**Background**

Bridge owners must inspect and repair piers, bearings and girder undersides that stand far above the ground, where no lift can reach from below. Contractors need a bridge inspection truck with a self-climbing gondola, which works from the road above. About ten trucks will be built a year.

**Goals**

- Carry two workers with tools, 200 kg in all, to 50 m below the road.
- Pass under decks 3 m deep, and place the gondola's centre 5 m in from the deck's edge.
- Work with that edge up to 3.3 m from the truck's centreline, over a parapet 1.2 m high.
- Climb at 6 m/min or more, for 1.5 h on the gondola's own stored energy.
- Without power, let the crew lower themselves at no more than 12 m/min.
- Let the truck creep along the bridge while it is supported.

**Constraints**

- Carrier: cab-over truck, wheelbase 2,750 mm, frame rails 750 mm over their webs and 760 mm high at the top, with 24 V supply and a gearbox power take-off.
- Complete truck: at most 8.5 t.
- Supports: within a closed strip 4.5 m wide at work, and within 2.2 m when drawn in for the road.
- Road gradient: up to 5%.
- Gondola guard rail: at least 1.0 m above its floor.
- Use: outdoors, in rain and on salted roads.
- The maker is a special-vehicle builder with cutting, forming, machining, welding and painting in house. Its suppliers offer castings, forgings, extrusions, mouldings, plating, hydraulics and electrical units.

The designer's answer:

**Getting 200 kg under the deck**

Fifty metres of depth rules out a rigid arm all the way, so the gondola hangs on ropes and an arm carries their upper ends in under the bridge. Winches on the arm would do the hoisting too, but a crew stranded 50 m down could not reach their brakes. I put a winder at each end of the gondola instead, with its hand release beside the crew.

The arm has to make a squared C round the deck's edge: a first boom over the parapet, an upright outside it, and a third boom back underneath. A one-piece upright is the simplest. For a 3 m deck it must reach 7.1 m below its knuckle, so to clear a 1.2 m parapet the knuckle must rise to 8.3 m. The first boom, fully out at 70 degrees, lifts it to 6.1 m. The upright therefore telescopes. Three moving stages of 2,100 mm each put the suspension frame's top 3.4 m below the road with the first boom level; two stages would give only 1.3 m.

The other reaches follow in the same way. The first boom slides out 1,100 mm, which brings the upright's inner side 3.8 m from the turret's axis; closed, it reaches 2.7 m. The third boom slides 2,100 mm and puts the gondola's centre 6.7 m from the upright, or about 6.2 m in from the edge with some clearance.

**Loads, and where the twist goes**

My mass budget is 250 kg for the gondola, 150 for post and frame, 300 for the third boom, 750 for the upright and 650 for the first boom. With 200 kg aboard and everything out, the third boom loads its slew ring with about 46 kN m. Turned square to the first boom, with its 650 mm offset, it bends the upright and twists the first boom with about 52 kN m. Closed boxes suit that twist; open sections or lattices with sliding chords would not take it as simply.

Each box is two S355 channels, pressed from sheet and joined by long seams. The sections nest with 10 mm between them and slide on cast nylon pads in the corners, where both boxes are stiff. At full stroke the upright's pads act 500 mm apart, so each of two takes 52 kN: 24 MPa over 110 x 20 mm, the projected area of the inner box's rounded corner.

The first boom is 300 x 340 x 5. At the luffing lug, with the third boom square, 1,650 kg hangs 2.76 m further out: 45 kN m, or 70 MPa, plus 53 MPa of shear from the twist. The third boom, 208 x 248 x 4, sees 41 kN m beside its riser, which is 160 MPa. The upright's outer box is 326 x 356 x 5. With 4 mm walls it would see only 96 MPa, but its flat wall would buckle at about 124 MPa, and the next two stages, at up to about 140 MPa, would have little more margin. So all three have 5 mm walls, for 80 kg more: the outer one buckles at 124 x (5/4 x 350/356)² = 187 MPa, and the stresses fall to about 77 and 112 MPa.

**Moving it**

Hydraulics run at 21 MPa from a 30 L/min pump on the power take-off. The luffing cylinder, 125 bore, gives 258 kN. Its lever is 613 mm with the boom level and 328 mm at 70 degrees; the controller holds it to 215 kN, which leaves 132 and 70 kN m. I need about 78 and 35 with the third boom square to the first. Its 70 mm rod, taken as a bare strut 1.87 m long, buckles at 685 kN.

A second such cylinder inside the first boom keeps the upright plumb. Its weakest case is pulling at 70 degrees: 177 kN x 0.299 m = 53 kN m, against 41 + 1,650 kg x 9.81 x 0.29 m = 46 with the third boom fully out and swung as far outward as it goes, 30 degrees short of straight out. That margin is thin, so the controller lets the third boom swing outward past square only when it is closed.

Each sliding stage has an 80 x 50 cylinder that pulls 64 kN. The hardest lift is the upright's first stage: 14 kN of weight and about 31 kN of pad friction. The three upright cylinders together use 3 x 33 mm/s x 5,027 mm² = 30 L/min, the whole pump.

The three turning axes are bought worm drives on sealed rings, since a self-locking worm holds the arm if pressure fails. A 5% gradient asks 4.3, 2.3 and 0.3 kN m of them; they are rated 8, 3 and 0.8. The worst M16 screw on the lower ring sees about 80 kN, under a preload of about 107.

**Standing on the road**

A subframe of box section spreads the arm's load along the carrier and is bolted to its webs. Opposite outriggers in one shared sleeve would each slide out less than half the truck's width, so left and right sleeves lie side by side. Each beam moves 1,060 mm and keeps 420 in its sleeve. The legs then stand 1,950 mm from the centreline.

The controller limits the turret moment to 85 kN m. The truck with its payload resists with 6,900 kg x 9.81 x 1.95 m = 132 kN m. Toward the cab the limit is 40 kN m, because the left front leg stands only 440 mm ahead of the turret. Even that isn't shown to be stable: with its weight over the turret's axis, the truck would resist with only 6,900 kg x 9.81 x 0.44 m = 30 kN m. Its centre of gravity must be summed, and the limit lowered or the leg moved forward to suit. Should the truck come out at 7.7 t, the loaded side carries 39 + 22 = 61 kN with the payload; if one jack took it all, that would be 1 kN over its rating, though under its limit of 65. Each leg ends in a 65 kN roller, so the truck can creep. At the jack's 65 kN limit the beam, 120 x 180 x 12, sees 78 kN m at the sleeve's mouth: 281 MPa, which is high for S355. So the beams are of S460: 460 / 281 = 1.6, and less under the stronger jacks asked for below.

**Climbing, and getting down without power**

If the payload stands at one end, that rope carries (125 + 200) x 9.81 = 3.2 kN. A winder gives 280 N m on an 80 mm radius, or 3.5 kN, at 7 m/min. Each has a 600 W motor, a 216:1 reducer, a spring-applied brake and an overspeed gripper above it. A centrifugal limiter acts at 4,200 rpm, which is 9.8 m/min on the rope. Three 48 V, 13 Ah batteries hold 1,872 Wh: 1.56 h at 1,200 W.

**Making ten a year**

At this number no piece earns a mould or a die. Plates are laser-cut, and their pin holes bored; channels and covers are cut and bent, so their shapes keep to plain folds; rails and posts are sawn tube. Pins, bushes and cylinder parts are turned. Winder cases are aluminium plate, to save weight on the ropes. Besides the drives I buy the carrier, outrigger cylinders, valves, motors, brakes, grippers, batteries and sensors.

Hoses and the 24 V and bus cable rise through the turret's open centre, loop in a housing on the first boom, run down the upright to a spring reel at its foot, and reach the post by a rolling loop along the third boom. Steel pipes link each upright cylinder to the next rod. The gondola has no cable to the truck while it climbs. On both, the stop button feeds a contactor's coil, so pressing it cuts the gondola's drives or the arm's valves.

The pump and the subframe go onto the carrier first, then the outriggers and the turret. Telescopes are built on benches from the innermost stage outward, then pinned or bolted on in order; the gondola comes last. Mouth pads sit behind bolted keepers and covers are screwed, so both can be reached in service.

**Against the brief**

- Payload, 200 kg: sized for it; to be load-tested.
- Depth, 50 m: met, floor at 55 m with the first boom level.
- Deck depth, 3 m: met, 3.4 m. Reach under the deck, 5 m: met, about 6.2 m.
- Edge at 3.3 m: the geometry gives 3.5 m, at the charger on the suspension frame, as it goes down past the edge with the third boom along the deck. There I estimate 75 of the allowed 85 kN m on the mass budget, but the sum over the pieces would exceed 85 with the payload aboard, so this is not met. The limit must rise, with stronger jacks and with rollers and beams to match; the heavier truck allows 85 x 7.9 / 6.9 = 97. Whether that suffices is to be summed, then tested.
- Parapet, 1.2 m: met. At 30 degrees the gondola's feet pass 2.3 m up.
- Climbing, 6 m/min: 7 on paper. On the mass budget the winders have 3.5 kN against 3.2, under a tenth to spare, so their load with the second ropes is to be summed. Endurance, 1.5 h: 1.56 h on paper; to be tested.
- Descent without power, 12 m/min: 9.8 on paper, where the limiter acts. The speed under full load, and the limiter's heat from 3.2 kN x 50 m = 160 kJ, are to be worked out with its supplier, then tested.
- Guard rail, 1.0 m: met, 1.1 m. The gate's top bar and mid-rail are joined by a strut and open together; the crew would have to climb over a fixed mid-rail, 0.55 m above the floor.
- Supports: met, 4.07 m at work and 1.95 m drawn in.
- Gradient, 5%: the slew drives have the torque; stability on the slope and in wind is to be summed, then tested.
- Creeping: the rollers are rated for it up to 85 kN m, and must match the higher limit; traction with the jacks loaded is to be tested. The rollers have no brakes, so the tyres must also hold 7,900 kg x 9.81 x 0.05 = 3.9 kN on the gradient; how much load the jacks must leave them is to be worked out first.
- Carrier: met; the subframe's outer faces lie flush with its webs.
- Rain and salt: to be tested. The structure is painted and the arm's rods are chromed, the levelling rod too: its end stands in the open, where blackening alone would soon rust. The arm's pins are still bare steel and its glands only blackened, so both need plating before release.
- Mass, 8.5 t: the budget is 6.7 t, and a sum over the pieces comes nearer 7.7 t; the second ropes, stronger outriggers and new rest will add to it. About 0.5 t of the excess is in the arm, whose loads above rest on the budget, so its thin margins may be gone. To be weighed.

The weak spots are mine to own. The parked arm stops about 0.1 m above its rest and hangs on its holding valves. The upright does not fold, and its travelling position is not settled. The rest must be raised, and widened to carry the arm by its head plates, and a locked travelling position worked out. The upright's thin walls and the outrigger beams need a strain-gauged load test. Each end of the gondola has one rope, so the gripper guards against a failed winder but not a broken rope. Each end needs a second rope for the gripper, with its own anchorage on the suspension frame, which adds weight to the arm and load to the winders.

The second ropes, the stronger outriggers, the new rest and the travelling lock are not in the model that follows. Both steps hold up its release:

1. Sum the arm's moment, the truck's stability, its tyres' grip and the winders' load anew, size the jacks, rollers and beams, and settle how the arm travels.
2. Redraw gondola, suspension frame, outriggers and rest, specify the plating of the arm's pins and glands, and program the controller.

design.py (build123d, millimetres) builds the pieces and their assembly, and ends with product, the parts list, where each made piece names the folder of its shop programs. Its other words: bodies: what moves as one, the first standing still; joins: how the copies of a body hold; joints: a tree, each at 0 in the pose drawn; stops: copies that meet at the end of a range; loops: pins that close a linkage; couples: gears, screws, belts and cables; cables: drawn only; order: each copy with the way it comes from, and how far; show: about six seconds of the product at work; carries: the load of its use; yearly: how many are made in a year; spec: the ratings, loads, sizes and flows of such a product; drives: what moves each axis; tools: tool points with their payload. Part 1 of 6:

FILE: design.py
import math
from collections import namedtuple
from functools import cache

from build123d import *


# ---------------------------------------------------------------- carrier (x to the rear, front axle at x = 0)
WHEELBASE, TYRE_R, TYRE_W, RIM_R = 2750, 370, 215, 238
FRONT_TRACK, DUAL_PLANE, WHEEL_OFFSET = 1440, 700, 120
CHASSIS_HALF, CHASSIS_TOP, CHASSIS_DEPTH, CHASSIS_ENDS = 375, 760, 180, (-950, 3880)
# height, nose, back, half width, radius of the front corners
CAB_ROWS = [(470, -1085, 520, 872, 200), (700, -1100, 522, 883, 200), (930, -1100, 524, 885, 200), (1160, -1085, 524, 884, 195),
            (1380, -1045, 522, 876, 185), (1600, -975, 518, 856, 175), (1820, -900, 510, 831, 170), (2020, -826, 498, 803, 165),
            (2110, -772, 478, 778, 165), (2160, -690, 430, 728, 165), (2185, -540, 320, 620, 165)]
CAB_WALL, CAB_FLOOR, ARCH_R = 35, 900, 440
DOOR = [(-765, 560, 30), (-490, 560, 20), (-310, 830, 200), (410, 930, 60), (395, 2095, 90), (-565, 2085, 190), (-765, 1330, 400)]
DOOR_WINDOW = [(-685, 1195, 45), (295, 1560, 45), (295, 2040, 70), (-535, 2035, 150)]
WINDSCREEN = [(-790, 1330, 110), (790, 1330, 110), (715, 2075, 70), (-715, 2075, 70)]
SEAL_W, MIRROR_AT, HANDLE_AT, WIPER_AT = 22, (-1070, 790, 1230), (270, 890, 1180), [(-1068, -100, 1240), (-1045, 560, 1240)]
PUMP_PAD = (760, 200, 470)  # power take-off on the gearbox

# ---------------------------------------------------------------- subframe and outriggers
RAIL_W, RAIL_H, RAIL_Y = 100, 200, 325
RAIL_TOP = CHASSIS_TOP + RAIL_H
SLEEVE_W, SLEEVE_WALL, SLEEVE_FAR, SLEEVE_MOUTH = 140, 9, -745, 745
STRAP_L, STRAP_T, BEAM_SENSOR_Z = 100, 25, -60  # the strap on a sleeve's mouth, and the encoder on its end
OUTRIGGER_X = (860, 3560)  # left side; the right ones lie one sleeve further out
RAIL_ENDS = (OUTRIGGER_X[0] + SLEEVE_W / 2, OUTRIGGER_X[1] - SLEEVE_W / 2)
SPREAD, BEAM_STROKE, BEAM_LENGTH, BEAM_WALL, BEAM_BOLT, BEAM_HOSE = 1950, 1060, 1540, 12, 32, 45
LEG_W, LEG_Z, JACK_W, JACK_Z, JACK_RANGE = 170, (610, 1340), 150, (280, 1000), (-325, 75)
ROLLER_R, ROLLER_HOOD_W = 125, 150
SHEAR_X, SHEAR_BOLTS = (1150, 2150, 3330), [(-45, -110), (45, -110)]
BEARER, BEARER_X, STEP_ARM_X = 50, (1800, 2260, 3250), (1030, 1600)
DECK_X, DECK_HALF, DECK_T = (1770, 3300), 930, 3
GUARD_W, FLAP_SCREWS = 470, (-170, 0, 170)
TANK, TANK_Y, TANK_SCREWS, TANK_PORT, TANK_SOCKET_L = (700, 400, 270), 640, (415, 865), 250, 30  # 70 litres
TURRET_X, SEAT_W, SEAT_T, PEDESTAL_H, PEDESTAL_L = 1300, 800, 25, 145, 700

SLEW, LUFF, LOWER_SLEW, POST_TURN = -78, 46, 90, 79
LUFF_RANGE = (-14, 70)
PIVOT = (-130, 2570)  # first boom's pin, from the turret's axis and the floor
AXIS_RISE = 80  # first boom's centre line over its pin
KNUCKLE = (2750, -320)  # along and across the first boom
LUFF_FOOT, LUFF_LUG = (70, 1990), (1380, -168)
LEVEL_FOOT, LEVEL_ARM, LEVEL_ANGLE = (1640, 110), 450, 105  # the foot is inside the boom
MAST_OFFSET, MAST_TOP, FOOT_DROP = 293, 1990, 1236  # from the knuckle pin
SLEW_OFFSET, FOOT_H, THIRD_RISE = 650, 555, 940  # from the foot
POST_REACH, POST_W, POST_Z = 3310, 180, (-150, 425)
FIRST_ROPE, ROPE_SPAN, ROPE_TRAVEL, CAGE_CLEAR = 480, 1670, 50000, 15

# ---------------------------------------------------------------- telescopes
Section = namedtuple("Section", "width depth wall heel mouth")
FIRST = [Section(300, 340, 5, -110, 2270), Section(270, 310, 5, 190, 2470)]
SECOND = [Section(326, 356, 5, 0, 2790), Section(296, 326, 5, 80, 2875), Section(266, 296, 5, 160, 2960), Section(236, 266, 5, 240, 3220)]
THIRD = [Section(208, 248, 4, -340, 2860), Section(180, 220, 4, -260, POST_REACH - POST_W / 2)]
SHORT_STROKE, LONG_STROKE, NECK = 1100, 2100, 60
CORNER_R, SECTION_GAP, PAD_PLAY = 20, 10, 0.5  # the pads are shimmed to this play on each boom; the shims are left out
PAD_BEARS, PAD_GROOVE, PAD_TAIL, PAD_BACK_R = 110, (10.3, 8), 18, 16
PAD_W, PAD_L = CORNER_R + SECTION_GAP - PAD_PLAY, PAD_BEARS + PAD_GROOVE[0] + PAD_TAIL
PAD_KEEPER, PAD_KEEPER_T, PAD_SCREWS = (70, 41), 10, [(-50, 16), (-10, 16)]  # the screws, from a section's inside corner
COLLAR_T, COLLAR_RIM, HEEL_RIM, PAD_RING_T, END_T = 20, 30, 7, 6, 20
MAST_CYLINDERS = [(-59, 70, 250), (59, 70, 290), (0, -55, 270)]  # y and z in the section, and the angle of its ports
PIPE_D, PIPE_LANES = 10, (82, 98)  # from a cylinder's axis: the pipe of its head, and that of its cap

# ---------------------------------------------------------------- pins, cylinders and slew drives
MAIN_PIN, EYE_PIN, PIN_PLAY, PRESS, CLOSE_IN = 70, 50, 0.08, 0.1, 0.08  # a bush's bore closes in as it is pressed
MAIN_SEAT, EYE_SEAT, BOSS_D, EYE_D, EYE_W, EYE_FLAT = 82, 60, 120, 110, 80, 45
CHEEK_T, CHEEK_GAP, LUG_GAP, EYE_BOSS_D = 20, 318, 82, 84
KEEPER_T, KEEPER_W, KEEPER_PITCH, KEEPER_DEEP = 8, 34, 76, 6
Bore = namedtuple("Bore", "bore rod wall")
LIFT, REACH = Bore(125, 70, 10), Bore(80, 50, 7.5)
HEAD_Z, GLAND_Z, PISTON_L, ROD_SEAT, CAP_T, SPIGOT = (-50, 18), (-40, 34), 50, 16, 25, 5
ROD_SCREW, ROD_SCREW_SEAT, SOCKET_SEAL = (30, 50), (66, 20), 43.5  # a pivoted cylinder's piston: its bolt, the recess for the head, and the seal on the rod
CORD, GROOVE_W, GROOVE_DEEP = 5, 6.6, 4.2
REACH_HEAD_D, FLANGE_D, FLANGE_PCD, FLANGE_AT = 100, 134, 118, range(30, 360, 60)
ROD_WALL, ROD_END_L, ROD_STUB, ROD_STUB_L, ROD_PORT, ROD_HOLE = 9.5, 16, 40, 32, 9, 13
ROD_SPIGOT = REACH.rod / 2 - ROD_WALL - 0.2
LEAD_IN, LEAD_IN_ANGLE, LEAD_IN_R = 4, 15, 2  # where a rod enters its seals, to ISO 3601-2
ROD_COLLAR = 47.5  # the rod end passes through the seals without touching them
PISTON_GAP, GUIDE_T, GUIDE_W, GUIDE_AT = 0.3, 1.5, 9.7, (12, 41)
GLAND_SEAL, ROD_SEALS, PISTON_SEAL, HEAD_PORT, CAP_PORT = -21, (-8, 25), 28, -33, 14
Slew = namedtuple("Slew", "radius height bore race race_h inner outer inner_at outer_at screw worm ratio")
TURRET_DRIVE = Slew(360, 120, 215, 290, 95, 500, 660, tuple(7.5 + 15 * k for k in range(24)), tuple(7.5 + 15 * k for k in range(24)), 16, 34, 100)
LOWER_DRIVE = Slew(230, 100, 115, 178, 72, 290, 410, tuple(range(15, 360, 30)), tuple(s * a for s in (1, -1) for a in range(45, 136, 18)), 16, 28, 80)
POST_DRIVE = Slew(160, 80, 70, 118, 55, 188, 280, tuple(22.5 + 45 * k for k in range(8)), tuple(22.5 + 45 * k for k in range(8)), 12, 20, 60)
TURRET_Z = RAIL_TOP + PEDESTAL_H + SEAT_T + TURRET_DRIVE.height
PLATE_T, POST_SEAT_T, YOKE_T = 20, 20, (10, 4)

# ---------------------------------------------------------------- covers
SKIN, STANDOFF_D, STANDOFF_L = 2, 25, 150
VALVE_BOX_X, VALVE_BOX_Z, VALVE_BOX_DEEP, VALVE_BOX_ROWS = (-245, 110), (1295, 2140), 205, (1360, 1720, 2080)
VALVE_BANK_AT, ARM_BOARD_AT, ARM_CONTACTOR_AT, HOSE_WINDOW = (-70, 1620), (-130, 1990), [(-20, 1880), (50, 1880)], (-70, 1370)
HOUSING_TOP = [(2240, 290), (1650, 445), (110, 470), (-130, 255)]
HOUSING_BOTTOM = [(150, 90), (370, 45), (560, 135), (2240, 135)]
HOUSING_SCREWS = [(110, 330), (330, 110), (800, 432), (1300, 425), (1650, 418), (2120, 285)]
HOSE_TUBE, FIRST_TUBE_AT, THIRD_TUBE_AT = (70, 60, 3), (-235, 190), (-190, -30)
MAST_COVER_X, MAST_COVER_Z, MAST_COVER_BEVEL = (-160, 365), (-490, 470, 1880), 45
MAST_SCREW_X, MAST_SCREW_Z, MAST_HOSE_HOLE = -60, (-450, -30, 400, 900, 1400, 1900), (270, 100)
THIRD_COVER_X, THIRD_COVER_Z, THIRD_SCREWS = (-60, 2740), (-80, 180), [(x, 85) for x in range(60, 2671, 870)]
LAMP_BAR_X, DUCT_X, BEACON_X = 950, (1320, 2720), (1400, 1900)
REEL_PAD_Z, REEL_Z, REEL_WEB, REEL_PACK = 160, 330, 225, 115
FRAME_W, FRAME_TUBE, HOOD = 900, (60, 120, 4), (700, 270)
CHARGER_X, CHARGER_SCREWS = 930, (-320, 320)

# ---------------------------------------------------------------- gondola (z from its feet; an end's x from its rope)
CAGE_L, CAGE_W, CAGE_H, CAGE_FOOT, CAGE_FLOOR = 1530, 660, 1380, 55, 280
RAIL_D, MID_RAIL_D, RAIL_WALL, MID_RAIL_Z, TOE_H, GATE_POST = 34, 27, 2.3, 830, 180, 265
STRIP_T, STRIP_W, CAGE_BOLT_Y = 4, 75, 272
CORNER_POST, RAIL_LINE, TOP_RAIL_Z = CAGE_L / 2 - STRIP_T - RAIL_D / 2, CAGE_W / 2 - RAIL_D / 2, CAGE_H - RAIL_D / 2
GATE_HINGE, GATE_LATCH = 210, -215
END_W, END_T3, END_LEG, STILE_LEG = 140, 3, 40, 30
SHELF_Z, GRIPPER_Z, UPPER_Z = 275, 600, 1180
CAGE_BOLT_Z = (SHELF_Z - 22, GRIPPER_Z - 22, UPPER_Z - 22, CAGE_H - 22)
BOX_Y, BOX_W, BOX_DEEP, BOX_SCREW_Z, BATTERY = 172, 170, 110, (70, 470), (111, 165, 520)
CASTOR_Z, CASTOR_PITCH, CASTOR_OUT = (160, 1280), 80, 75
CUSHION_D, CUSHION_Z, CUSHION_AT, CUSHION_TABS = 150, (350, 1430), (147, 335), (-250, 250)
FOOT_Y, FOOT_PITCH, EYE_BOLT_Y, SWITCH_AT, SWITCH_LEVER = 245, 100, 280, (0, -120), 63
SHEAVE_R, SHEAVE_Z, CASE_HALF, CASE_TOP, CASE_T, CASE_GAP = 80, 400, 108, 156, 15, 20
CASE_SCREWS, CASE_BOLTS = [(98, 0), (-45, 125), (0, -98), (-124, 100)], [(-122, -85), (-122, -40)]  # from the sheave's axis
PINCH_R, PINCH_AT, TAIL_X, GEAR_PCD, WINDER_SHAFT, WINDER_RATIO = 15, (55, 90), -20, 140, 25, 216
REEL_R, REEL_BOTTOM, REEL_H, GUARD_OUT, GUARD_HALF, GUARD_ROD, GUARD_BEND = 183, 112, 75, 197, 250, 8, 60
CONTROL_BOX, CONTROL_SCREWS = (420, 320, 150), (-110, 110)
BOARD, BOARD_HOLES, BOARD_T, BOARD_CORNER, BOARD_STAND = (120, 80), (110, 70), 1.6, 3, 10
WIDE_GROMMET, LOOM_GROMMET, LEAD_GROMMET = 76, 46, 14  # their holes
PLUGS = {"J1": (-53, 20), "J2": (53, 14), "J3": (-53, -20), "J4": (-42, -33), "J5": (31, -33), "J6": (53, -9), "J7": (42, 34), "J8": (28, 33)}
RIVET_HOLE, RIVET_L = {3: 5, 4: 6, 5: 7, 6: 9, 8: 11}, {3: 9, 4: 10, 5: 12, 6: 14, 8: 16}  # flush rivet nuts, in walls too thin to tap
CLINCH_HOLE = 6.4  # for an M5 self-clinching nut
CLEAR = {3: 3.4, 4: 4.5, 5: 5.5, 6: 6.6, 8: 9, 10: 11, 12: 13.5, 16: 17.5, 20: 22}
PITCH = {3: 0.5, 4: 0.7, 5: 0.8, 6: 1, 8: 1.25, 10: 1.5, 12: 1.75, 16: 2, 20: 2.5, 30: 3.5}


def polar(radius, angle, centre=(0, 0)):
    return centre[0] + radius * math.cos(math.radians(angle)), centre[1] + radius * math.sin(math.radians(angle))


def circle(diameter, angles):
    return [polar(diameter / 2, a) for a in angles]


def grid(xs, ys):
    return [(x, y) for x in xs for y in ys]


def shifted(points, by):
    return [(x + by[0], y + by[1]) for x, y in points]


def both(size):
    return -size, size


def each_side(point):
    return [(point[0], y, point[2]) for y in both(point[1])]


def luff_tip(luff):
    return polar(math.hypot(*LUFF_LUG), luff + math.degrees(math.atan2(LUFF_LUG[1], LUFF_LUG[0])), PIVOT)


def level_tip(luff):
    return polar(LEVEL_ARM, LEVEL_ANGLE - luff, KNUCKLE)


Ram = namedtuple("Ram", "closed stroke out angle")


def ram(foot, tip):
    """A pivoted cylinder that spans the luffing range: its closed length, its stroke, and how it stands."""
    closed = math.floor(math.dist(foot, tip(LUFF_RANGE[0])))
    x, z = tip(LUFF)
    return Ram(closed, math.ceil(math.dist(foot, tip(LUFF_RANGE[1]))) - closed, math.dist(foot, (x, z)) - closed, math.degrees(math.atan2(z - foot[1], x - foot[0])))


LUFF_RAM, LEVEL_RAM = ram(LUFF_FOOT, luff_tip), ram(LEVEL_FOOT, level_tip)
LEVEL_LUG = polar(LEVEL_ARM, LEVEL_ANGLE)


# ================================================================ sketches and features

def outline(*corners, on=Plane.XY):
    """A face through corners (x, y) or (x, y, radius)."""
    with BuildSketch(on) as sketch:
        Polygon(*[c[:2] for c in corners], align=None)
        for x, y, radius in (c for c in corners if len(c) > 2):
            fillet(sketch.vertices().sort_by_distance((x, y, 0))[0], radius)
    return sketch.sketch


def around(*circles, on=Plane.XY):
    """A face wrapped anticlockwise round circles (x, y, r); r = 0 is a corner."""
    sides = []
    for (x0, y0, r0), (x1, y1, r1) in zip(circles, circles[1:] + circles[:1]):
        out = math.degrees(math.atan2(y1 - y0, x1 - x0) - math.acos((r0 - r1) / math.hypot(x1 - x0, y1 - y0)))
        sides.append((Vector(polar(r0, out, (x0, y0))), Vector(polar(r1, out, (x1, y1))), r1))
    with BuildSketch(on) as sketch:
        with BuildLine():
            for (a, b, radius), following in zip(sides, sides[1:] + sides[:1]):
                Line(a, b)
                if radius:
                    TangentArc(b, following[0], tangent=b - a)
        make_face()
    return sketch.sketch


def panel(width, height, radius=0, at=((0, 0),), on=Plane.XY, wall=0):
    """Rectangles with round corners; with a wall, the section of a tube."""
    with BuildSketch(on) as sketch:
        with Locations(*at):
            RectangleRounded(width, height, radius) if radius else Rectangle(width, height)
            if wall:
                RectangleRounded(width - 2 * wall, height - 2 * wall, radius - wall, mode=Mode.SUBTRACT)
    return sketch.sketch


def tube(width, height, wall, on=Plane.XY):
    return panel(width, height, 2 * wall, on=on, wall=wall)


def disc(diameter, at=((0, 0),), on=Plane.XY, bore=0):
    with BuildSketch(on) as sketch:
        with Locations(*at):
            Circle(diameter / 2)
            if bore:
                Circle(bore / 2, mode=Mode.SUBTRACT)
    return sketch.sketch


def hexagon(flats, on=Plane.XY):
    with BuildSketch(on) as sketch:
        RegularPolygon(flats / 2, 6, major_radius=False)
    return sketch.sketch


def inset(corners, distance, closed=True):
    """The corners moved to the left of their path."""
    points, count, moved = [Vector(*c[:2]) for c in corners], len(corners), []
    left = [Vector(0, 0, 1).cross(b - a).normalized() for a, b in zip(points, points[1:] + points[:1])]
    for k, point in enumerate(points):
        p, q = left[k - 1 if closed or k else 0], left[k if closed or k < count - 1 else k - 1]
        spot = point + (p + q) * distance / (1 + p.dot(q))
        moved.append((spot.X, spot.Y, *(r - math.copysign(1, p.cross(q).Z) * distance for r in corners[k][2:])))
    return moved


def strip(thickness, radius, *points, on=Plane.XY):
    """The section of a bent sheet: one skin runs through the points, the metal lies to its left."""
    turns = [(b[0] - a[0]) * (c[1] - b[1]) > (b[1] - a[1]) * (c[0] - b[0]) for a, b, c in zip(points, points[1:], points[2:])]
    skin = [points[0], *((*p, radius + thickness * left) for p, left in zip(points[1:], turns)), points[-1]]
    return outline(*skin, *inset(skin, thickness, closed=False)[::-1], on=on)


def profile(*corners):
    """Half the section of a round piece, as (r, z)."""
    return outline(*corners, on=Plane.XZ)


def ring(bore, outside, length, edge=1):
    a, b = bore / 2, outside / 2
    return profile((a + edge, 0), (b - edge, 0), (b, edge), (b, length - edge), (b - edge, length), (a + edge, length), (a, length - edge), (a, edge))


def cut(sketch, depth=None):
    """Through everything, or so deep under the sketch."""
    extrude(sketch, -depth if depth else 6000, both=not depth, mode=Mode.SUBTRACT)


def holes(diameter, at=((0, 0),), on=Plane.XY, depth=None):
    cut(disc(diameter, at, on), depth)


def pointed_hole(diameter, depth, x, z):
    """Drilled down from z, with the drill's point."""
    r = diameter / 2
    revolve(profile((x, z), (x + r, z), (x + r, z - depth), (x, z - depth - r / math.tan(math.radians(59)))), Axis((x, 0, 0), (0, 0, 1)), mode=Mode.SUBTRACT)


def block(x, y, z, radius=0):
    """Adds a box between two sizes on each axis, with its upright edges rounded."""
    extrude(panel(x[1] - x[0], y[1] - y[0], radius, [(sum(x) / 2, sum(y) / 2)], Plane.XY.offset(z[0])), z[1] - z[0])


def rod(diameter, start, end):
    way = Vector(end) - Vector(start)
    extrude(disc(diameter, on=Plane(start, z_dir=way)), way.length)


def top(z):
    return Plane.XY.offset(z)


def wall(y):
    """Upright, with its sketch in x and z; it looks toward -y."""
    return Plane.XZ.offset(-y)


def end(x):
    """Upright, with its sketch in y and z; it looks toward +x."""
    return Plane.YZ.offset(x)


def keeper_holes(pin, centre, turn):
    """The two screws of a pin's keeper, which lies toward that angle."""
    middle = polar(pin / 2 - KEEPER_DEEP + 0.5 + KEEPER_W / 2, turn, centre)
    return [polar(way, turn + 90, middle) for way in both(KEEPER_PITCH / 2)]


# ================================================================ standard parts

@cache
def make_hex_bolt(size, length):
    flats, head = {6: (10, 4), 8: (13, 5.3), 10: (16, 6.4), 12: (18, 7.5), 16: (24, 10), 20: (30, 12.5), 30: (46, 18.7)}[size]
    with BuildPart() as part:
        extrude(hexagon(flats), head)
        extrude(disc(size), -length)
    return part.part


@cache
def make_cap_screw(size, length):
    head, key = {4: (7, 3), 5: (8.5, 4), 6: (10, 5), 8: (13, 6), 10: (16, 8), 12: (18, 10), 16: (24, 14), 20: (30, 17)}[size]
    with BuildPart() as part:
        extrude(disc(head), size)
        extrude(disc(size), -length)
        cut(hexagon(key, top(size)), size / 2)
    return part.part


@cache
def make_pan_screw(size, length):
    with BuildPart() as part:
        revolve(profile((0, -length), (size / 2, -length), (size / 2, 0), (2.8, 0), (2.8, 1), (1.6, 2.4), (0, 2.4)))
    return part.part


@cache
def make_set_screw(size, length):
    with BuildPart() as part:
        extrude(disc(size), -length)
        cut(hexagon(size / 2), size / 2)
    return part.part


@cache
def make_nut(size):
    flats, height = {8: (13, 6.8), 10: (16, 8.4), 12: (18, 10.8), 16: (24, 14.8), 20: (30, 18)}[size]
    with BuildPart() as part:
        extrude(hexagon(flats), height)
        holes(size)
    return part.part


@cache
def make_clinch_nut(size):
    with BuildPart() as part:
        revolve(profile((size / 2, -0.9), (CLINCH_HOLE / 2, -0.9), (CLINCH_HOLE / 2, 0), (4.35, 0), (4.35, 2), (size / 2, 2)))
    return part.part


@cache
def make_rivet_nut(size):
    hole, length, r = RIVET_HOLE[size] / 2, RIVET_L[size], size / 2
    with BuildPart() as part:
        revolve(profile((r + 0.3, 0), (hole, 0), (hole, 0.5 - length), (hole - 0.5, -length), (r, -length), (r, -0.4 * length), (r + 0.3, -0.4 * length)))
    return part.part


@cache
def make_round(outside, length, bore=0):
    """A dowel or a bearing's ring."""
    with BuildPart() as part:
        extrude(disc(outside, bore=bore), length)
    return part.part


@cache
def make_guide_ring(bore):
    with BuildPart() as part:
        extrude(disc(bore - 0.1, bore=bore - 0.1 - 2 * GUIDE_T), GUIDE_W)
        cut(panel(bore / 2, 2, 0, [(bore / 2, 0)]))
    return part.part


@cache
def make_o_ring(bore):
    with BuildPart() as part:
        Torus((bore + CORD) / 2, CORD / 2)
    return part.part


# Screws are of class 8.8, those of the pistons of 10.9 and those of the slew drives of 12.9; screws, nuts and glands are set with medium thread lock
STANDARD = {
    "Pump screw": "ISO4017 M10x30", "Shear bolt": "ISO4017 M12x25", "Valve screw": "ISO4017 M10x25", "Flap bolt": "ISO4017 M6x16", "Tank screw": "ISO4017 M8x20",
    "Beam cylinder bolt": "ISO4017 M16x35", "Jack bolt": "ISO4017 M20x50", "Jack rod bolt": "ISO4017 M20x60",
    "Beam bolt": "ISO4017 M16x140", "Beam nut": "ISO4032 M16", "Turret drive screw": "ISO4762 M16x120", "Lower drive screw": "ISO4762 M16x90", "Post drive screw": "ISO4762 M12x70",
    "Ring screw": "ISO4762 M16x50", "Yoke screw": "ISO4762 M12x30", "Flange screw": "ISO4762 M8x35", "Pin set screw": "ISO4026 M12x20",
    "Mast cover screw": "ISO4762 M4x6", "Pad bolt": "ISO4017 M8x25", "Keeper bolt": "ISO4017 M10x25", "Cover bolt": "ISO4017 M6x16", "Lid screw": "ISO4762 M5x8",
    "Mount screw": "ISO4762 M8x20", "Reel bracket bolt": "ISO4017 M12x25", "Swivel nut": "ISO4032 M16", "Hinge bolt": "ISO4017 M10x50", "Hinge nut": "ISO4032 M10",
    "Unit screw": "ISO4762 M4x12", "Board screw": "ISO7045 M3x6", "Gear screw": "ISO4762 M6x20", "Case screw": "ISO4762 M6x45", "Winder bolt": "ISO4017 M10x80",
    "Winder nut": "ISO4032 M10", "Spindle bolt": "ISO4017 M12x25", "Switch screw": "ISO4762 M5x16", "Foot screw": "ISO4762 M6x25", "Cage bolt": "ISO4017 M8x20",
    "Clinch nut": "CLINCH M5", "Frame nut": "ISO4032 M8", "Gripper screw": "ISO4762 M8x25", "Pinch screw": "ISO4762 M8x40"}


def standard(piece):
    norm, size = STANDARD[piece].split(" M")
    make = {"ISO4017": make_hex_bolt, "ISO4762": make_cap_screw, "ISO4026": make_set_screw, "ISO4032": make_nut, "ISO7045": make_pan_screw, "CLINCH": make_clinch_nut}[norm]
    return make(*map(int, size.split("x")))


# ================================================================ carrier, bought whole

@cache
def cab_skin(depth):
    """The cab's outer body, or what lies so deep under it."""
    sections = []
    for z, nose, back, half, radius in CAB_ROWS:
        plan = [(nose - 25, 0, 3 * half), (nose + 75, -half, radius), (back, -half, 110), (back, half, 110), (nose + 75, half, radius)]
        sink = depth * max(0, z - CAB_ROWS[-4][0]) / (CAB_ROWS[-1][0] - CAB_ROWS[-4][0])
        sections.append(outline(*inset(plan, depth), on=top(z - sink - (depth > 0) * (z == CAB_ROWS[0][0]))))
    with BuildPart() as part:
        loft(sections)
    return part.part


def cab_layer(sketch, reach, outer, inner):
    """The part of the cab's wall between two depths that lies behind a sketch."""
    with BuildPart() as part:
        extrude(sketch, reach)
        add(cab_skin(outer), mode=Mode.INTERSECT)
        add(cab_skin(inner), mode=Mode.SUBTRACT)
    return part.part


def rear_window():
    return panel(1150, 400, 60, [(0, 1770)], end(300))


@cache
def make_cab():
    with BuildPart() as part:
        add(cab_skin(0))
        add(cab_skin(CAB_WALL), mode=Mode.SUBTRACT)
        block((-1010, 500), both(850), (CAB_FLOOR - 40, CAB_FLOOR), 190)
        cut(outline(*DOOR_WINDOW, on=wall(0)))
        cut(outline(*WINDSCREEN, on=end(-700)), 600)
        extrude(rear_window(), 400, mode=Mode.SUBTRACT)
        cut(outline((-ARCH_R - 40, 400), (-300, 770, 260), (330, 800, 200), (420, 690), (700, 690), (700, 400), on=wall(0)))
        cut(panel(2 * CHASSIS_HALF + 60, 400, 0, [(0, 640)], end(700)), 400)
        seam = outline(*DOOR, on=wall(0)) - outline(*inset(DOOR, 9), on=wall(0))
        for reach in both(1000):
            add(cab_layer(seam, reach, -20, 10), mode=Mode.SUBTRACT)
        for seats, fitting in ((each_side(MIRROR_AT), make_mirror()), (each_side(HANDLE_AT), make_door_handle()), (WIPER_AT, make_wiper())):
            with Locations(*seats):
                add(fitting, mode=Mode.SUBTRACT)
    return part.part


@cache
def make_windscreen():
    return cab_layer(outline(*inset(WINDSCREEN, SEAL_W), on=end(-700)), -600, 10, 20)


@cache
def make_windscreen_seal():
    return cab_layer(outline(*WINDSCREEN, on=end(-700)) - outline(*inset(WINDSCREEN, SEAL_W), on=end(-700)), -600, -3, CAB_WALL)


@cache
def make_rear_window():
    return cab_layer(rear_window(), 400, 10, 20)


@cache
def make_door_glass(hand):
    return cab_layer(outline(*inset(DOOR_WINDOW, SEAL_W), on=wall(0)), 1000 * hand, 10, 20)


@cache
def make_door_seal(hand):
    return cab_layer(outline(*DOOR_WINDOW, on=wall(0)) - outline(*inset(DOOR_WINDOW, SEAL_W), on=wall(0)), 1000 * hand, -3, CAB_WALL)


@cache
def make_visor(hand):
    shape = outline((-625, 1880), (-575, 1880), (-510, 2000, 110), (300, 2005, 40), (310, 1940), (365, 1940), (365, 2078, 80), (-560, 2072, 170), on=wall(0))
    return cab_layer(shape, 1000 * hand, -20, -3)


@cache
def make_grille():
    with BuildPart() as part:
        add(cab_layer(outline((-560, 880), (-470, 650, 30), (470, 650, 30), (560, 880), on=end(-700)), -600, -20, 0))
        cut(panel(880, 26, 10, [(0, z) for z in (700, 755, 810)], end(-1000)), 300)
    return part.part


@cache
def make_headlamp(hand):
    shape = outline(*[(y * -hand, z, r) for y, z, r in ((590, 690, 20), (868, 690, 10), (868, 1070, 10), (720, 1010, 90), (610, 900, 60))], on=end(-880))
    return cab_layer(shape, -400, -10, 0)


@cache
def make_bumper():
    with BuildPart() as part:
        extrude(outline((-1150, 0, 3500), (-1050, -885, 220), (-520, -885), (-520, 885), (-1050, 885, 220), on=top(330)), CAB_ROWS[0][0] - 330)
        cut(panel(1400, 1500, 100, [(-300, 0)]))
        cut(panel(170, 70, 20, [(y, 400) for y in both(560)], end(-1060)), 200)
    return part.part


@cache
def make_mirror():
    """Folded in on its stay, ahead of the pillar."""
    with BuildPart() as part:
        block((-60, 60), both(45), (150, 480), 35)
        rod(24, (0, 0, 160), (0, 0, 0))
        rod(24, (-12, 0, 10), (100, 0, 10))
    return part.part


@cache
def make_wiper():
    with BuildPart() as part:
        rod(26, (25, 0, 0), (-50, 0, 0))
        rod(14, (-40, 0, 0), (-40, -330, 75))
        rod(18, (-40, -90, 75), (-40, -560, 75))
    return part.part


@cache
def make_door_handle():
    with BuildPart() as part:
        block(both(80), both(10), both(25), 8)
    return part.part


@cache
def make_seat():
    with BuildPart() as part:
        extrude(outline((-250, 0), (330, 0), (420, 640, 50), (430, 900, 40), (340, 900, 40), (310, 660, 60), (200, 210, 40), (-260, 230, 60), on=wall(0)), 240, both=True)
        cut(panel(120, 300, 0, [(y, 800) for y in both(190)], end(0)))
    return part.part


@cache
def make_dashboard():
    with BuildPart() as part:
        extrude(outline((-900, CAB_FLOOR), (-740, CAB_FLOOR), (-620, 1200, 40), (-650, 1370, 60), (-900, 1340), on=wall(0)), 740, both=True)
        rod(70, (-700, 430, 1200), (-500, 430, 1440))
        with Locations(Pos(-510, 430, 1430) * Rot(0, 35, 0)):
            Torus(190, 17)
            Box(40, 380, 20)
    return part.part


@cache
def make_chassis_frame():
    """Ladder frame with engine, gearbox, axles, springs and fuel tank."""
    low = CHASSIS_TOP - CHASSIS_DEPTH
    with BuildPart() as part:
        for s in (1, -1):
            web = s * CHASSIS_HALF
            extrude(outline((web, low), (web, CHASSIS_TOP), (web - 70 * s, CHASSIS_TOP), (web - 70 * s, CHASSIS_TOP - 8), (web - 20 * s, CHASSIS_TOP - 8),
                            (web - 20 * s, low + 8), (web - 70 * s, low + 8), (web - 70 * s, low), on=end(CHASSIS_ENDS[0])), CHASSIS_ENDS[1] - CHASSIS_ENDS[0])
            for x in (0, WHEELBASE):
                extrude(outline((x - 560, low + 10), (x - 540, low - 70), (x, 395, 1500), (x + 540, low - 70), (x + 560, low + 10), (x + 500, low + 10), (x + 490, low - 40),
                                (x, 480, 1500), (x - 490, low - 40), (x - 500, low + 10), on=wall(s * (CHASSIS_HALF - 36))), 33, both=True)
            rod(300, (0, s * 640, TYRE_R), (0, s * 790, TYRE_R))
            rod(300, (WHEELBASE, s * 478, TYRE_R), (WHEELBASE, s * 638, TYRE_R))
            rod(250, (WHEELBASE, s * (DUAL_PLANE - 2), TYRE_R), (WHEELBASE, s * (DUAL_PLANE + 2), TYRE_R))
            hub = s * (FRONT_TRACK / 2 + WHEEL_OFFSET)
            rod(250, (0, hub, TYRE_R), (0, hub + s * 6, TYRE_R))
            extrude(disc(28, shifted(circle(208, range(30, 360, 60)), (0, TYRE_R)), wall(hub)), -s * 28)
            for x in (-800, 330):
                block((x - 50, x + 50), sorted((web - 60 * s, web - 5 * s)), (CHASSIS_TOP - 4, CAB_FLOOR - 40))
        for x in (-900, 450, 1950, 3830):
            block((x - 40, x + 40), both(CHASSIS_HALF - 10), (low + 20, CHASSIS_TOP - 20))
        rod(150, (0, -865, TYRE_R), (0, 865, TYRE_R))
        rod(150, (WHEELBASE, -890, TYRE_R), (WHEELBASE, 890, TYRE_R))
        with Locations((WHEELBASE, 0, TYRE_R)):
            Sphere(185)
        block((-600, 430), both(240), (330, 840), 60)
        block((420, 1000), both(PUMP_PAD[1]), (330, 660), 50)
        rod(80, (990, 0, 480), (WHEELBASE - 100, 0, 390))
        block((1080, 1680), (-800, -410), (330, 620), 60)  # fuel tank
        block((1300, 1460), (-420, -CHASSIS_HALF + 5), (low + 10, 615))
        block((3850, CHASSIS_ENDS[1]), both(740), (520, 660))  # lamp bar
        holes(12, [(x + dx, CHASSIS_TOP + dz) for x in SHEAR_X for dx, dz in SHEAR_BOLTS], wall(0))
        holes(10, [(PUMP_PAD[0] + dx, PUMP_PAD[2]) for dx in both(53)], wall(PUMP_PAD[1] - 30), 40)
    return part.part


@cache
def make_tyre():
    half = TYRE_W / 2
    tread = [p for z in (-54, -18, 18, 54) for p in ((TYRE_R, z - 5), (TYRE_R - 10, z - 4), (TYRE_R - 10, z + 4), (TYRE_R, z + 5))]
    with BuildPart() as part:
        revolve(profile((RIM_R - 14, -78), (RIM_R, -78), (295, -half - 4, 70), (TYRE_R, -half + 14, 25), *tread, (TYRE_R, half - 14, 25), (295, half + 4, 70), (RIM_R, 78), (RIM_R - 14, 78)))
    return part.part


@cache
def make_wheel():
    with BuildPart() as part:
        revolve(profile((RIM_R, -90), (RIM_R, -78), (RIM_R - 14, -78), (RIM_R - 14, 78), (RIM_R, 78), (RIM_R, 90), (212, 90), (204, 40), (186, 60), (135, WHEEL_OFFSET),
                        (75, WHEEL_OFFSET), (75, WHEEL_OFFSET - 10), (130, WHEEL_OFFSET - 10), (180, 50), (200, 10), (200, -40), (212, -50), (214, -90)))
        holes(44, circle(324, range(0, 360, 60)))
        extrude(disc(28, circle(208, range(30, 360, 60)), top(WHEEL_OFFSET - 10)), -24)
    return part.part


@cache
def make_tail_lamp():
    with BuildPart() as part:
        extrude(panel(320, 110, 15), 50)
    return part.part


# ================================================================ subframe

@cache
def make_subframe_rail():
    with BuildPart() as part:
        extrude(tube(RAIL_W, RAIL_H, 9, end(0)), RAIL_ENDS[1] - RAIL_ENDS[0])
    return part.part


@cache
def make_cross_member():
    with BuildPart() as part:
        extrude(tube(150, 150, 9), 2 * RAIL_Y - RAIL_W)
    return part.part


@cache
def make_shear_plate():
    with BuildPart() as part:
        extrude(panel(160, 290, 15), 8)
        holes(CLEAR[12], SHEAR_BOLTS)
    return part.part


@cache
def make_pedestal_side():
    with BuildPart() as part:
        extrude(outline((-PEDESTAL_L / 2 - 10, 0), (PEDESTAL_L / 2 + 90, 0), (PEDESTAL_L / 2 + 10, PEDESTAL_H), (-PEDESTAL_L / 2 - 10, PEDESTAL_H)), PLATE_T)
    return part.part


@cache
def make_pedestal_web():
    with BuildPart() as part:
        extrude(panel(2 * RAIL_Y - PLATE_T, PEDESTAL_H, 0, [(0, PEDESTAL_H / 2)]), PLATE_T)
    return part.part


@cache
def make_ring_seat():
    with BuildPart() as part:
        extrude(panel(SEAT_W, SEAT_W, 120), SEAT_T)
        holes(400)
        holes(TURRET_DRIVE.screw, circle(TURRET_DRIVE.inner, TURRET_DRIVE.inner_at))
    return part.part


@cache
def make_deck_bearer():
    with BuildPart() as part:
        extrude(tube(BEARER, BEARER, 3), DECK_HALF - 12, both=True)
    return part.part


@cache
def make_step_arm():
    with BuildPart() as part:
        extrude(tube(BEARER, BEARER, 4), DECK_HALF - CHASSIS_HALF - 12)
        holes(RIVET_HOLE[8], [(0, y - CHASSIS_HALF) for y in TANK_SCREWS], wall(-BEARER / 2), 10)
    return part.part


@cache
def make_deck():
    with BuildPart() as part:
        extrude(strip(DECK_T, 4, (DECK_HALF, -100), (DECK_HALF, DECK_T), (-DECK_HALF, DECK_T), (-DECK_HALF, -100), on=end(0)), DECK_X[1] - DECK_X[0])
    return part.part


@cache
def make_step():
    with BuildPart() as part:
        extrude(strip(DECK_T, 4, (DECK_HALF, -70), (DECK_HALF, DECK_T), (CHASSIS_HALF + 10, DECK_T), on=end(0)), 370, both=True)
    return part.part


@cache
def make_valance():
    """Hangs from the deck's edge, round the rear wheel; x from the axle."""
    with BuildPart() as part:
        extrude(outline((-540, 560, 20), (-440, 560), (-310, 805, 150), (310, 805, 150), (440, 560), (540, 560, 20), (540, 950), (-540, 950)), DECK_T)
    return part.part


@cache
def make_mud_guard():
    with BuildPart() as part:
        extrude(strip(DECK_T, 30, (470, 500), (470, 600), (340, 840), (-340, 840), (-470, 600), on=wall(0)), GUARD_W / 2, both=True)
        holes(RIVET_HOLE[6], [(y, 530) for y in FLAP_SCREWS], end(480), 20)
    return part.part


@cache
def make_mud_flap():
    with BuildPart() as part:
        extrude(panel(GUARD_W - 10, 360, 15, [(0, -155)]), 5)
        holes(CLEAR[6], [(y, 0) for y in FLAP_SCREWS])
    return part.part


@cache
def make_rest_post():
    with BuildPart() as part:
        extrude(tube(100, 100, 4), 500)
    return part.part


@cache
def make_rest_cradle():
    with BuildPart() as part:
        extrude(strip(8, 20, (-210, 110), (-150, 0), (150, 0), (210, 110), on=end(0)), 80, both=True)
    return part.part


@cache
def make_rest_pad():
    with BuildPart() as part:
        extrude(panel(150, 240, 10), 10)
    return part.part


@cache
def make_tank_trough():
    length, width, height = TANK
    with BuildPart() as part:
        extrude(strip(3, 4, (-width / 2, 0), (-width / 2, -height), (width / 2, -height), (width / 2, 0), on=end(0)), length / 2, both=True)
        holes(25, [(x, 0) for x in both(TANK_PORT)], top(10 - height), 20)  # suction and return
        holes(36, [(0, -60)], wall(width / 2 - 10), 20)
    return part.part


@cache
def make_tank_lid():
    length, width, height = TANK
    with BuildPart() as part:
        extrude(strip(3, 4, (length / 2 - 5, 3 - height), (length / 2 - 5, 0), (5 - length / 2, 0), (5 - length / 2, 3 - height), on=wall(0)), width / 2 - 3, both=True)
        fillet(part.edges().filter_by(Axis.X).group_by(Axis.Z)[0], 4)
    return part.part


@cache
def make_tank_socket():
    with BuildPart() as part:
        extrude(disc(35, bore=25), TANK_SOCKET_L)
    return part.part


@cache
def make_tank_strap():
    with BuildPart() as part:
        extrude(panel(BEARER, TANK[1] + 90, 8), 6)
        holes(CLEAR[8], [(0, y - TANK_Y) for y in TANK_SCREWS])
    return part.part


@cache
def make_filler():
    with BuildPart() as part:
        extrude(disc(44), 70)
        rod(44, (0, -22, 48), (0, 40, 48))
        rod(66, (0, 40, 48), (0, 62, 48))
    return part.part


@cache
def make_pump():
    with BuildPart() as part:
        extrude(around((53, 0, 14), (0, 0, 45), (-53, 0, 14), (0, -0.1, 45)), 12)
        block(both(38), both(55), (12, 130), 25)
        holes(CLEAR[10], [(x, 0) for x in both(53)])
    return part.part


@cache
def make_return_filter():
    """Hangs by its stud."""
    with BuildPart() as part:
        extrude(disc(8), -15)
        block(both(50), both(35), (0, 170), 10)
        rod(96, (0, 0, 170), (0, 0, 300))
    return part.part


@cache
def make_lever_valve():
    """Eight sections with levers, for the beams and jacks."""
    with BuildPart() as part:
        block(both(45), both(230), (0, 12))
        block(both(40), both(190), (12, 90), 6)
        for y in range(-161, 162, 46):
            rod(10, (0, y, 85), (0, y, 210))
            rod(26, (0, y, 200), (0, y, 235))
        holes(CLEAR[10], [(0, y) for y in both(212)])
    return part.part


# ================================================================ outriggers (x outward, from the truck's centre)

@cache
def make_sleeve():
    with BuildPart() as part:
        extrude(tube(SLEEVE_W, RAIL_H, SLEEVE_WALL, end(SLEEVE_FAR)), SLEEVE_MOUTH - SLEEVE_FAR)
    return part.part


@cache
def make_sleeve_end():
    with BuildPart() as part:
        extrude(panel(SLEEVE_W - 8, RAIL_H - 8, 14), 12)
        holes(CLEAR[16])
        holes(36, [(0, 52)])
        holes(8, [(0, BEAM_SENSOR_Z)])
    return part.part


@cache
def make_sleeve_strap():
    """Lies across the mouth's top, where the beam bears"""
    with BuildPart() as part:
        extrude(panel(STRAP_L, SLEEVE_W), STRAP_T)
    return part.part


@cache
def make_valve_pad():
    with BuildPart() as part:
        extrude(panel(90, 470, 10), 15)
        holes(10, [(0, y) for y in both(212)])
    return part.part


@cache
def make_outrigger_beam():
    with BuildPart() as part:
        extrude(tube(SLEEVE_W - 2 * SLEEVE_WALL - 2, RAIL_H - 2 * SLEEVE_WALL - 2, BEAM_WALL, end(0)), -BEAM_LENGTH)
        holes(CLEAR[16], [(-BEAM_BOLT, 0)], wall(0))
        holes(26, [(-BEAM_HOSE, 0)], top(RAIL_H / 2), 30)
    return part.part


@cache
def make_beam_cylinder():
    with BuildPart() as part:
        extrude(disc(52), BEAM_STROKE + 250)
        holes(16, on=top(28), depth=28)
        holes(25.2, on=top(BEAM_STROKE + 250), depth=BEAM_STROKE + 210)
    return part.part


BEAM_ROD = SPREAD - BEAM_STROKE - LEG_W / 2 - BEAM_BOLT - SLEEVE_FAR - 40


@cache
def make_beam_rod():
    with BuildPart() as part:
        extrude(disc(25), -BEAM_ROD)
        extrude(disc(40, on=wall(0)), SLEEVE_W / 2 - SLEEVE_WALL - 1 - BEAM_WALL, both=True)
        holes(16.5, on=wall(0))
    return part.part


@cache
def make_leg():
    with BuildPart() as part:
        extrude(tube(LEG_W, LEG_W, 9), LEG_Z[1] - LEG_Z[0])
    return part.part


@cache
def make_leg_cap():
    with BuildPart() as part:
        extrude(panel(LEG_W - 6, LEG_W - 6, 15), PLATE_T)
        holes(CLEAR[20])
        holes(26, [(-52, 0)])
    return part.part


@cache
def make_leg_guard():
    """Shields the jack's check valve."""
    with BuildPart() as part:
        extrude(strip(3, 4, (55, 0), (55, 70), (-55, 70), (-55, 0)), 100)
    return part.part


@cache
def make_jack_tube():
    with BuildPart() as part:
        extrude(tube(JACK_W, JACK_W, 6), JACK_Z[1] - JACK_Z[0])
    return part.part


@cache
def make_jack_plate():
    """Spreads the rod's push over the hood"""
    with BuildPart() as part:
        extrude(panel(JACK_W - 13, JACK_W - 13, 10), PLATE_T)
        holes(CLEAR[20])
    return part.part


JACK_ROD = LEG_Z[1] - JACK_Z[0] - PLATE_T + JACK_RANGE[0] - 45


@cache
def make_jack_cylinder():
    with BuildPart() as part:
        extrude(disc(76), 650)
        holes(20, on=top(36), depth=36)
        holes(45.2, on=top(650), depth=605)
    return part.part


@cache
def make_jack_rod():
    with BuildPart() as part:
        extrude(disc(45), JACK_ROD)
        holes(20, on=top(40), depth=40)
    return part.part


@cache
def make_roller_hood():
    high = JACK_Z[0] - ROLLER_R
    with BuildPart() as part:
        extrude(strip(10, 25, (175, 20), (105, high), (-105, high), (-175, 20), on=end(0)), ROLLER_HOOD_W / 2, both=True)
        holes(CLEAR[20])
    return part.part


ROLLER_KEEPER, ROLLER_CHEEK_T = (EYE_PIN, (0, 0), 90), 10  # the keeper lies on the inner cheek


@cache
def make_roller_cheek():
    high = JACK_Z[0] - ROLLER_R
    with BuildPart() as part:
        extrude(outline((-182, 15, 10), (-70, -80, 40), (70, -80, 40), (182, 15, 10), (108, high, 20), (-108, high, 20)), ROLLER_CHEEK_T)
        holes(EYE_PIN + 0.2)
        holes(10, keeper_holes(*ROLLER_KEEPER))
    return part.part


@cache
def make_jack_roller():
    bore, hub = EYE_PIN / 2 + 0.05, 40
    with BuildPart() as part:
        revolve(profile((bore, -74), (hub, -74), (hub, -60), (95, -60), (95, -68), (ROLLER_R, -68, 8), (ROLLER_R, 68, 8), (95, 68), (95, 60), (hub, 60), (hub, 74), (bore, 74)))
    return part.part


# ================================================================ slew drives, bought

def worm_line(drive):
    return drive.radius + 1 + drive.worm, drive.height / 2


@cache
def make_slew_housing(drive):
    """Inner race, shroud and worm case."""
    y, z = worm_line(drive)
    with BuildPart() as part:
        extrude(disc(2 * drive.radius + 32), drive.height - 22)
        rod(2 * drive.worm + 30, (-0.7 * drive.radius, y, z), (0.7 * drive.radius, y, z))
        cut(disc(2 * drive.radius + 4, on=top(drive.height), bore=2 * drive.race), drive.height - 12)
        holes(2 * drive.race, on=top(drive.height), depth=drive.height - drive.race_h)
        holes(2 * drive.worm + 0.2, [(y, z)], end(0.7 * drive.radius), 1.4 * drive.radius - 12)
        holes(2 * drive.bore)
        holes(CLEAR[drive.screw], circle(drive.inner, drive.inner_at))
    return part.part


@cache
def make_slew_ring(drive):
    """Outer race, which is the worm wheel."""
    with BuildPart() as part:
        extrude(disc(2 * drive.radius, on=top(12.1), bore=2 * drive.race + 0.2), drive.height - 12.1)
        holes(drive.screw, circle(drive.outer, drive.outer_at), top(drive.height), 2.5 * drive.screw)
    return part.part


@cache
def make_slew_worm(drive):
    with BuildPart() as part:
        extrude(disc(2 * drive.worm), 12.2 - 1.4 * drive.radius)
        extrude(disc(25), 60)
    return part.part


@cache
def make_slew_motor(drive):
    size = 2 * drive.worm + 30
    with BuildPart() as part:
        block(both(size / 2), both(size / 2), (0, 16), 12)
        block(both(size / 2 - 6), both(size / 2 - 6), (16, 90), 18)
        rod(size - 8, (0, 0, 90), (0, 0, 110 + drive.worm * 2))
        rod(44, (0, 0, 100), (0, 0, 140 + drive.worm * 2))  # encoder
        holes(25.2, on=top(61), depth=61)
    return part.part


# ================================================================ pins, bushes and cylinders

def pin_profile(diameter, grip):
    r, root, length = (diameter - PIN_PLAY) / 2, diameter / 2 - KEEPER_DEEP, grip + KEEPER_T + 10
    return profile((0, 0), (r - 2, 0), (r, 3), (r, grip - 0.2), (root, grip - 0.2), (root, grip + KEEPER_T + 0.3), (r, grip + KEEPER_T + 0.3), (r, length - 1), (r - 1, length), (0, length))


@cache
def make_pivot_pin():
    with BuildPart() as part:
        revolve(pin_profile(MAIN_PIN, CHEEK_GAP + 2 * CHEEK_T))
    return part.part


@cache
def make_knuckle_pin():
    with BuildPart() as part:
        revolve(pin_profile(MAIN_PIN, FIRST[1].width + 2 * CHEEK_T))
    return part.part


@cache
def make_foot_pin():
    with BuildPart() as part:
        revolve(pin_profile(EYE_PIN, CHEEK_GAP + 2 * CHEEK_T))
    return part.part


@cache
def make_lug_pin():
    with BuildPart() as part:
        revolve(pin_profile(EYE_PIN, LUG_GAP + 2 * CHEEK_T))
    return part.part


@cache
def make_roller_pin():
    with BuildPart() as part:
        revolve(pin_profile(EYE_PIN, ROLLER_HOOD_W + 2 * ROLLER_CHEEK_T))
    return part.part


@cache
def make_flush_pin():
    r, length = (EYE_PIN - PIN_PLAY) / 2, FIRST[1].width - 2
    with BuildPart() as part:
        revolve(profile((0, 0), (r - 2, 0), (r, 3), (r, length - 3), (r - 2, length), (0, length)))
    return part.part


@cache
def make_keeper():
    with BuildPart() as part:
        extrude(panel(KEEPER_W, KEEPER_PITCH + 32, 6), KEEPER_T)
        holes(CLEAR[10], [(0, y) for y in both(KEEPER_PITCH / 2)])
    return part.part


@cache
def make_main_bush():
    with BuildPart() as part:
        revolve(ring(MAIN_PIN + CLOSE_IN, MAIN_SEAT + PRESS, MAIN_PIN))
    return part.part


@cache
def make_eye_bush():
    with BuildPart() as part:
        revolve(ring(EYE_PIN + CLOSE_IN, EYE_SEAT + PRESS, EYE_W))
    return part.part


@cache
def make_pivot_boss():
    with BuildPart() as part:
        revolve(ring(MAIN_SEAT, BOSS_D, CHEEK_GAP - 2))
    return part.part


@cache
def make_knuckle_boss():
    with BuildPart() as part:
        revolve(ring(MAIN_SEAT, BOSS_D, FIRST[1].width - 2))
    return part.part

@cache
def make_turret_boss():
    with BuildPart() as part:
        revolve(ring(EYE_PIN + 0.2, EYE_BOSS_D, (CHEEK_GAP - LUG_GAP) / 2 - CHEEK_T))
    return part.part


LEVEL_WEB_T, BOSS_SCREW = 12, 35
BOOM_BOSS_L = (FIRST[1].width - LUG_GAP) / 2 - FIRST[1].wall - LEVEL_WEB_T


@cache
def make_boom_boss():
    with BuildPart() as part:
        revolve(ring(EYE_PIN + 0.2, EYE_BOSS_D, BOOM_BOSS_L))
        holes(12, [(0, BOOM_BOSS_L + LEVEL_WEB_T - BOSS_SCREW)], wall(-EYE_BOSS_D / 2), 30)
    return part.part


@cache
def make_cylinder_eye():
    with BuildPart() as part:
        revolve(ring(EYE_SEAT, EYE_D, EYE_W))
        cut(panel(20, EYE_D, 0, [(EYE_FLAT + 10, 0)]))
    return part.part


def head_profile(size, flange):
    b, thread, (low, high) = size.bore / 2, size.bore / 2 + 5, HEAD_Z
    outside = [(REACH_HEAD_D / 2, 0), (FLANGE_D / 2, 0), (FLANGE_D / 2, high - 1), (FLANGE_D / 2 - 1, high)] if flange else [(b + 17.5, high - 1), (b + 16.5, high)]
    return profile((b, low), (b + size.wall, low), (outside[0][0], low + 12), *outside, (thread + 1, high), (thread, high - 1), (thread, -4), (thread + 0.5, -4), (thread + 0.5, -10), (b + 1.5, -10), (b, -14))


def groove(radius, z, way, width=GROOVE_W, deep=GROOVE_DEEP):
    return [(radius, z - way * width / 2), (radius - way * deep, z - way * width / 2), (radius - way * deep, z + way * width / 2), (radius, z + way * width / 2)]


def gland_profile(size, hollow_rod=False):
    """Round a hollow rod, its nose is bored out to clear the rod's oil hole and the piston's weld."""
    b, r, thread, (low, high) = size.bore / 2 - 0.05, size.rod / 2 + 0.05, size.bore / 2 + 5, GLAND_Z
    nose = [(r, low + 21), (r + 3, low + 20), (r + 3, low + 1), (r + 4, low)] if hollow_rod else [(r, low + 1), (r + 1, low)]
    return profile((b - 3, low), (b - 3, low + 10), (b, low + 12), *groove(b, GLAND_SEAL, 1), (b, -3), (thread - 1.5, -3), (thread, -1.5), (thread, 13), (thread - 2, 13), (thread - 2, HEAD_Z[1]),
                   (thread + 6, HEAD_Z[1]), (thread + 6, high - 1), (thread + 5, high), (r + 1, high), (r, high - 1), *groove(r, ROD_SEALS[1], -1), *groove(r, ROD_SEALS[0], -1), *nose)


def piston_profile(size, screwed):
    """The steel stays clear of the bore: two guide rings carry it, with the seal between them."""
    b, r, seat = size.bore / 2 - PISTON_GAP, size.rod / 2 + 0.05, PISTON_L - ROD_SEAT
    low, high = (groove(b, z, 1, GUIDE_W + 0.3, GUIDE_T + 0.05 - PISTON_GAP) for z in GUIDE_AT)
    hole, recess, floor = ROD_SCREW[0] / 2 + 0.5, ROD_SCREW_SEAT[0] / 2, ROD_SCREW_SEAT[1]
    socket = [(r + 1, PISTON_L), (r, PISTON_L - 1), *groove(r, SOCKET_SEAL, -1), (r, seat), (hole, seat), (hole, floor), (recess, floor), (recess, 0)]
    spigot = [(ROD_SPIGOT, PISTON_L), (ROD_SPIGOT, PISTON_L + SPIGOT - 0.5), (ROD_SPIGOT - 0.5, PISTON_L + SPIGOT), (0, PISTON_L + SPIGOT), (0, 0)]
    return profile((b - 1, 0), (b, 2), *low, *groove(b, PISTON_SEAL, 1, deep=GROOVE_DEEP + 0.05 - PISTON_GAP), *high,
                   (b, PISTON_L - 2), (b - 1, PISTON_L), *(socket if screwed else spigot))


def cap_profile(size):
    b, outside = size.bore / 2 - 0.2, size.bore / 2 + size.wall
    return profile((0, 0), (outside - 3, 0), (outside, 3), (outside, CAP_T), (b - 0.5, CAP_T), (b - 0.5, CAP_T + SPIGOT - 1), (b - 1.5, CAP_T + SPIGOT), (0, CAP_T + SPIGOT))


@cache
def make_lift_head():
    with BuildPart() as part:
        revolve(head_profile(LIFT, False))
        holes(12, [(0, HEAD_PORT)], end(LIFT.bore / 2 + 18), 25)
    return part.part


@cache
def make_reach_head():
    with BuildPart() as part:
        revolve(head_profile(REACH, True))
        holes(CLEAR[8], circle(FLANGE_PCD, FLANGE_AT), top(HEAD_Z[1]), HEAD_Z[1])
        holes(12, [(0, HEAD_PORT)], end(REACH_HEAD_D / 2), 15)
    return part.part


@cache
def make_lift_gland():
    with BuildPart() as part:
        revolve(gland_profile(LIFT))
        holes(8, circle(LIFT.bore - 5, (0, 180)), top(GLAND_Z[1]), 8)  # for a pin spanner
    return part.part
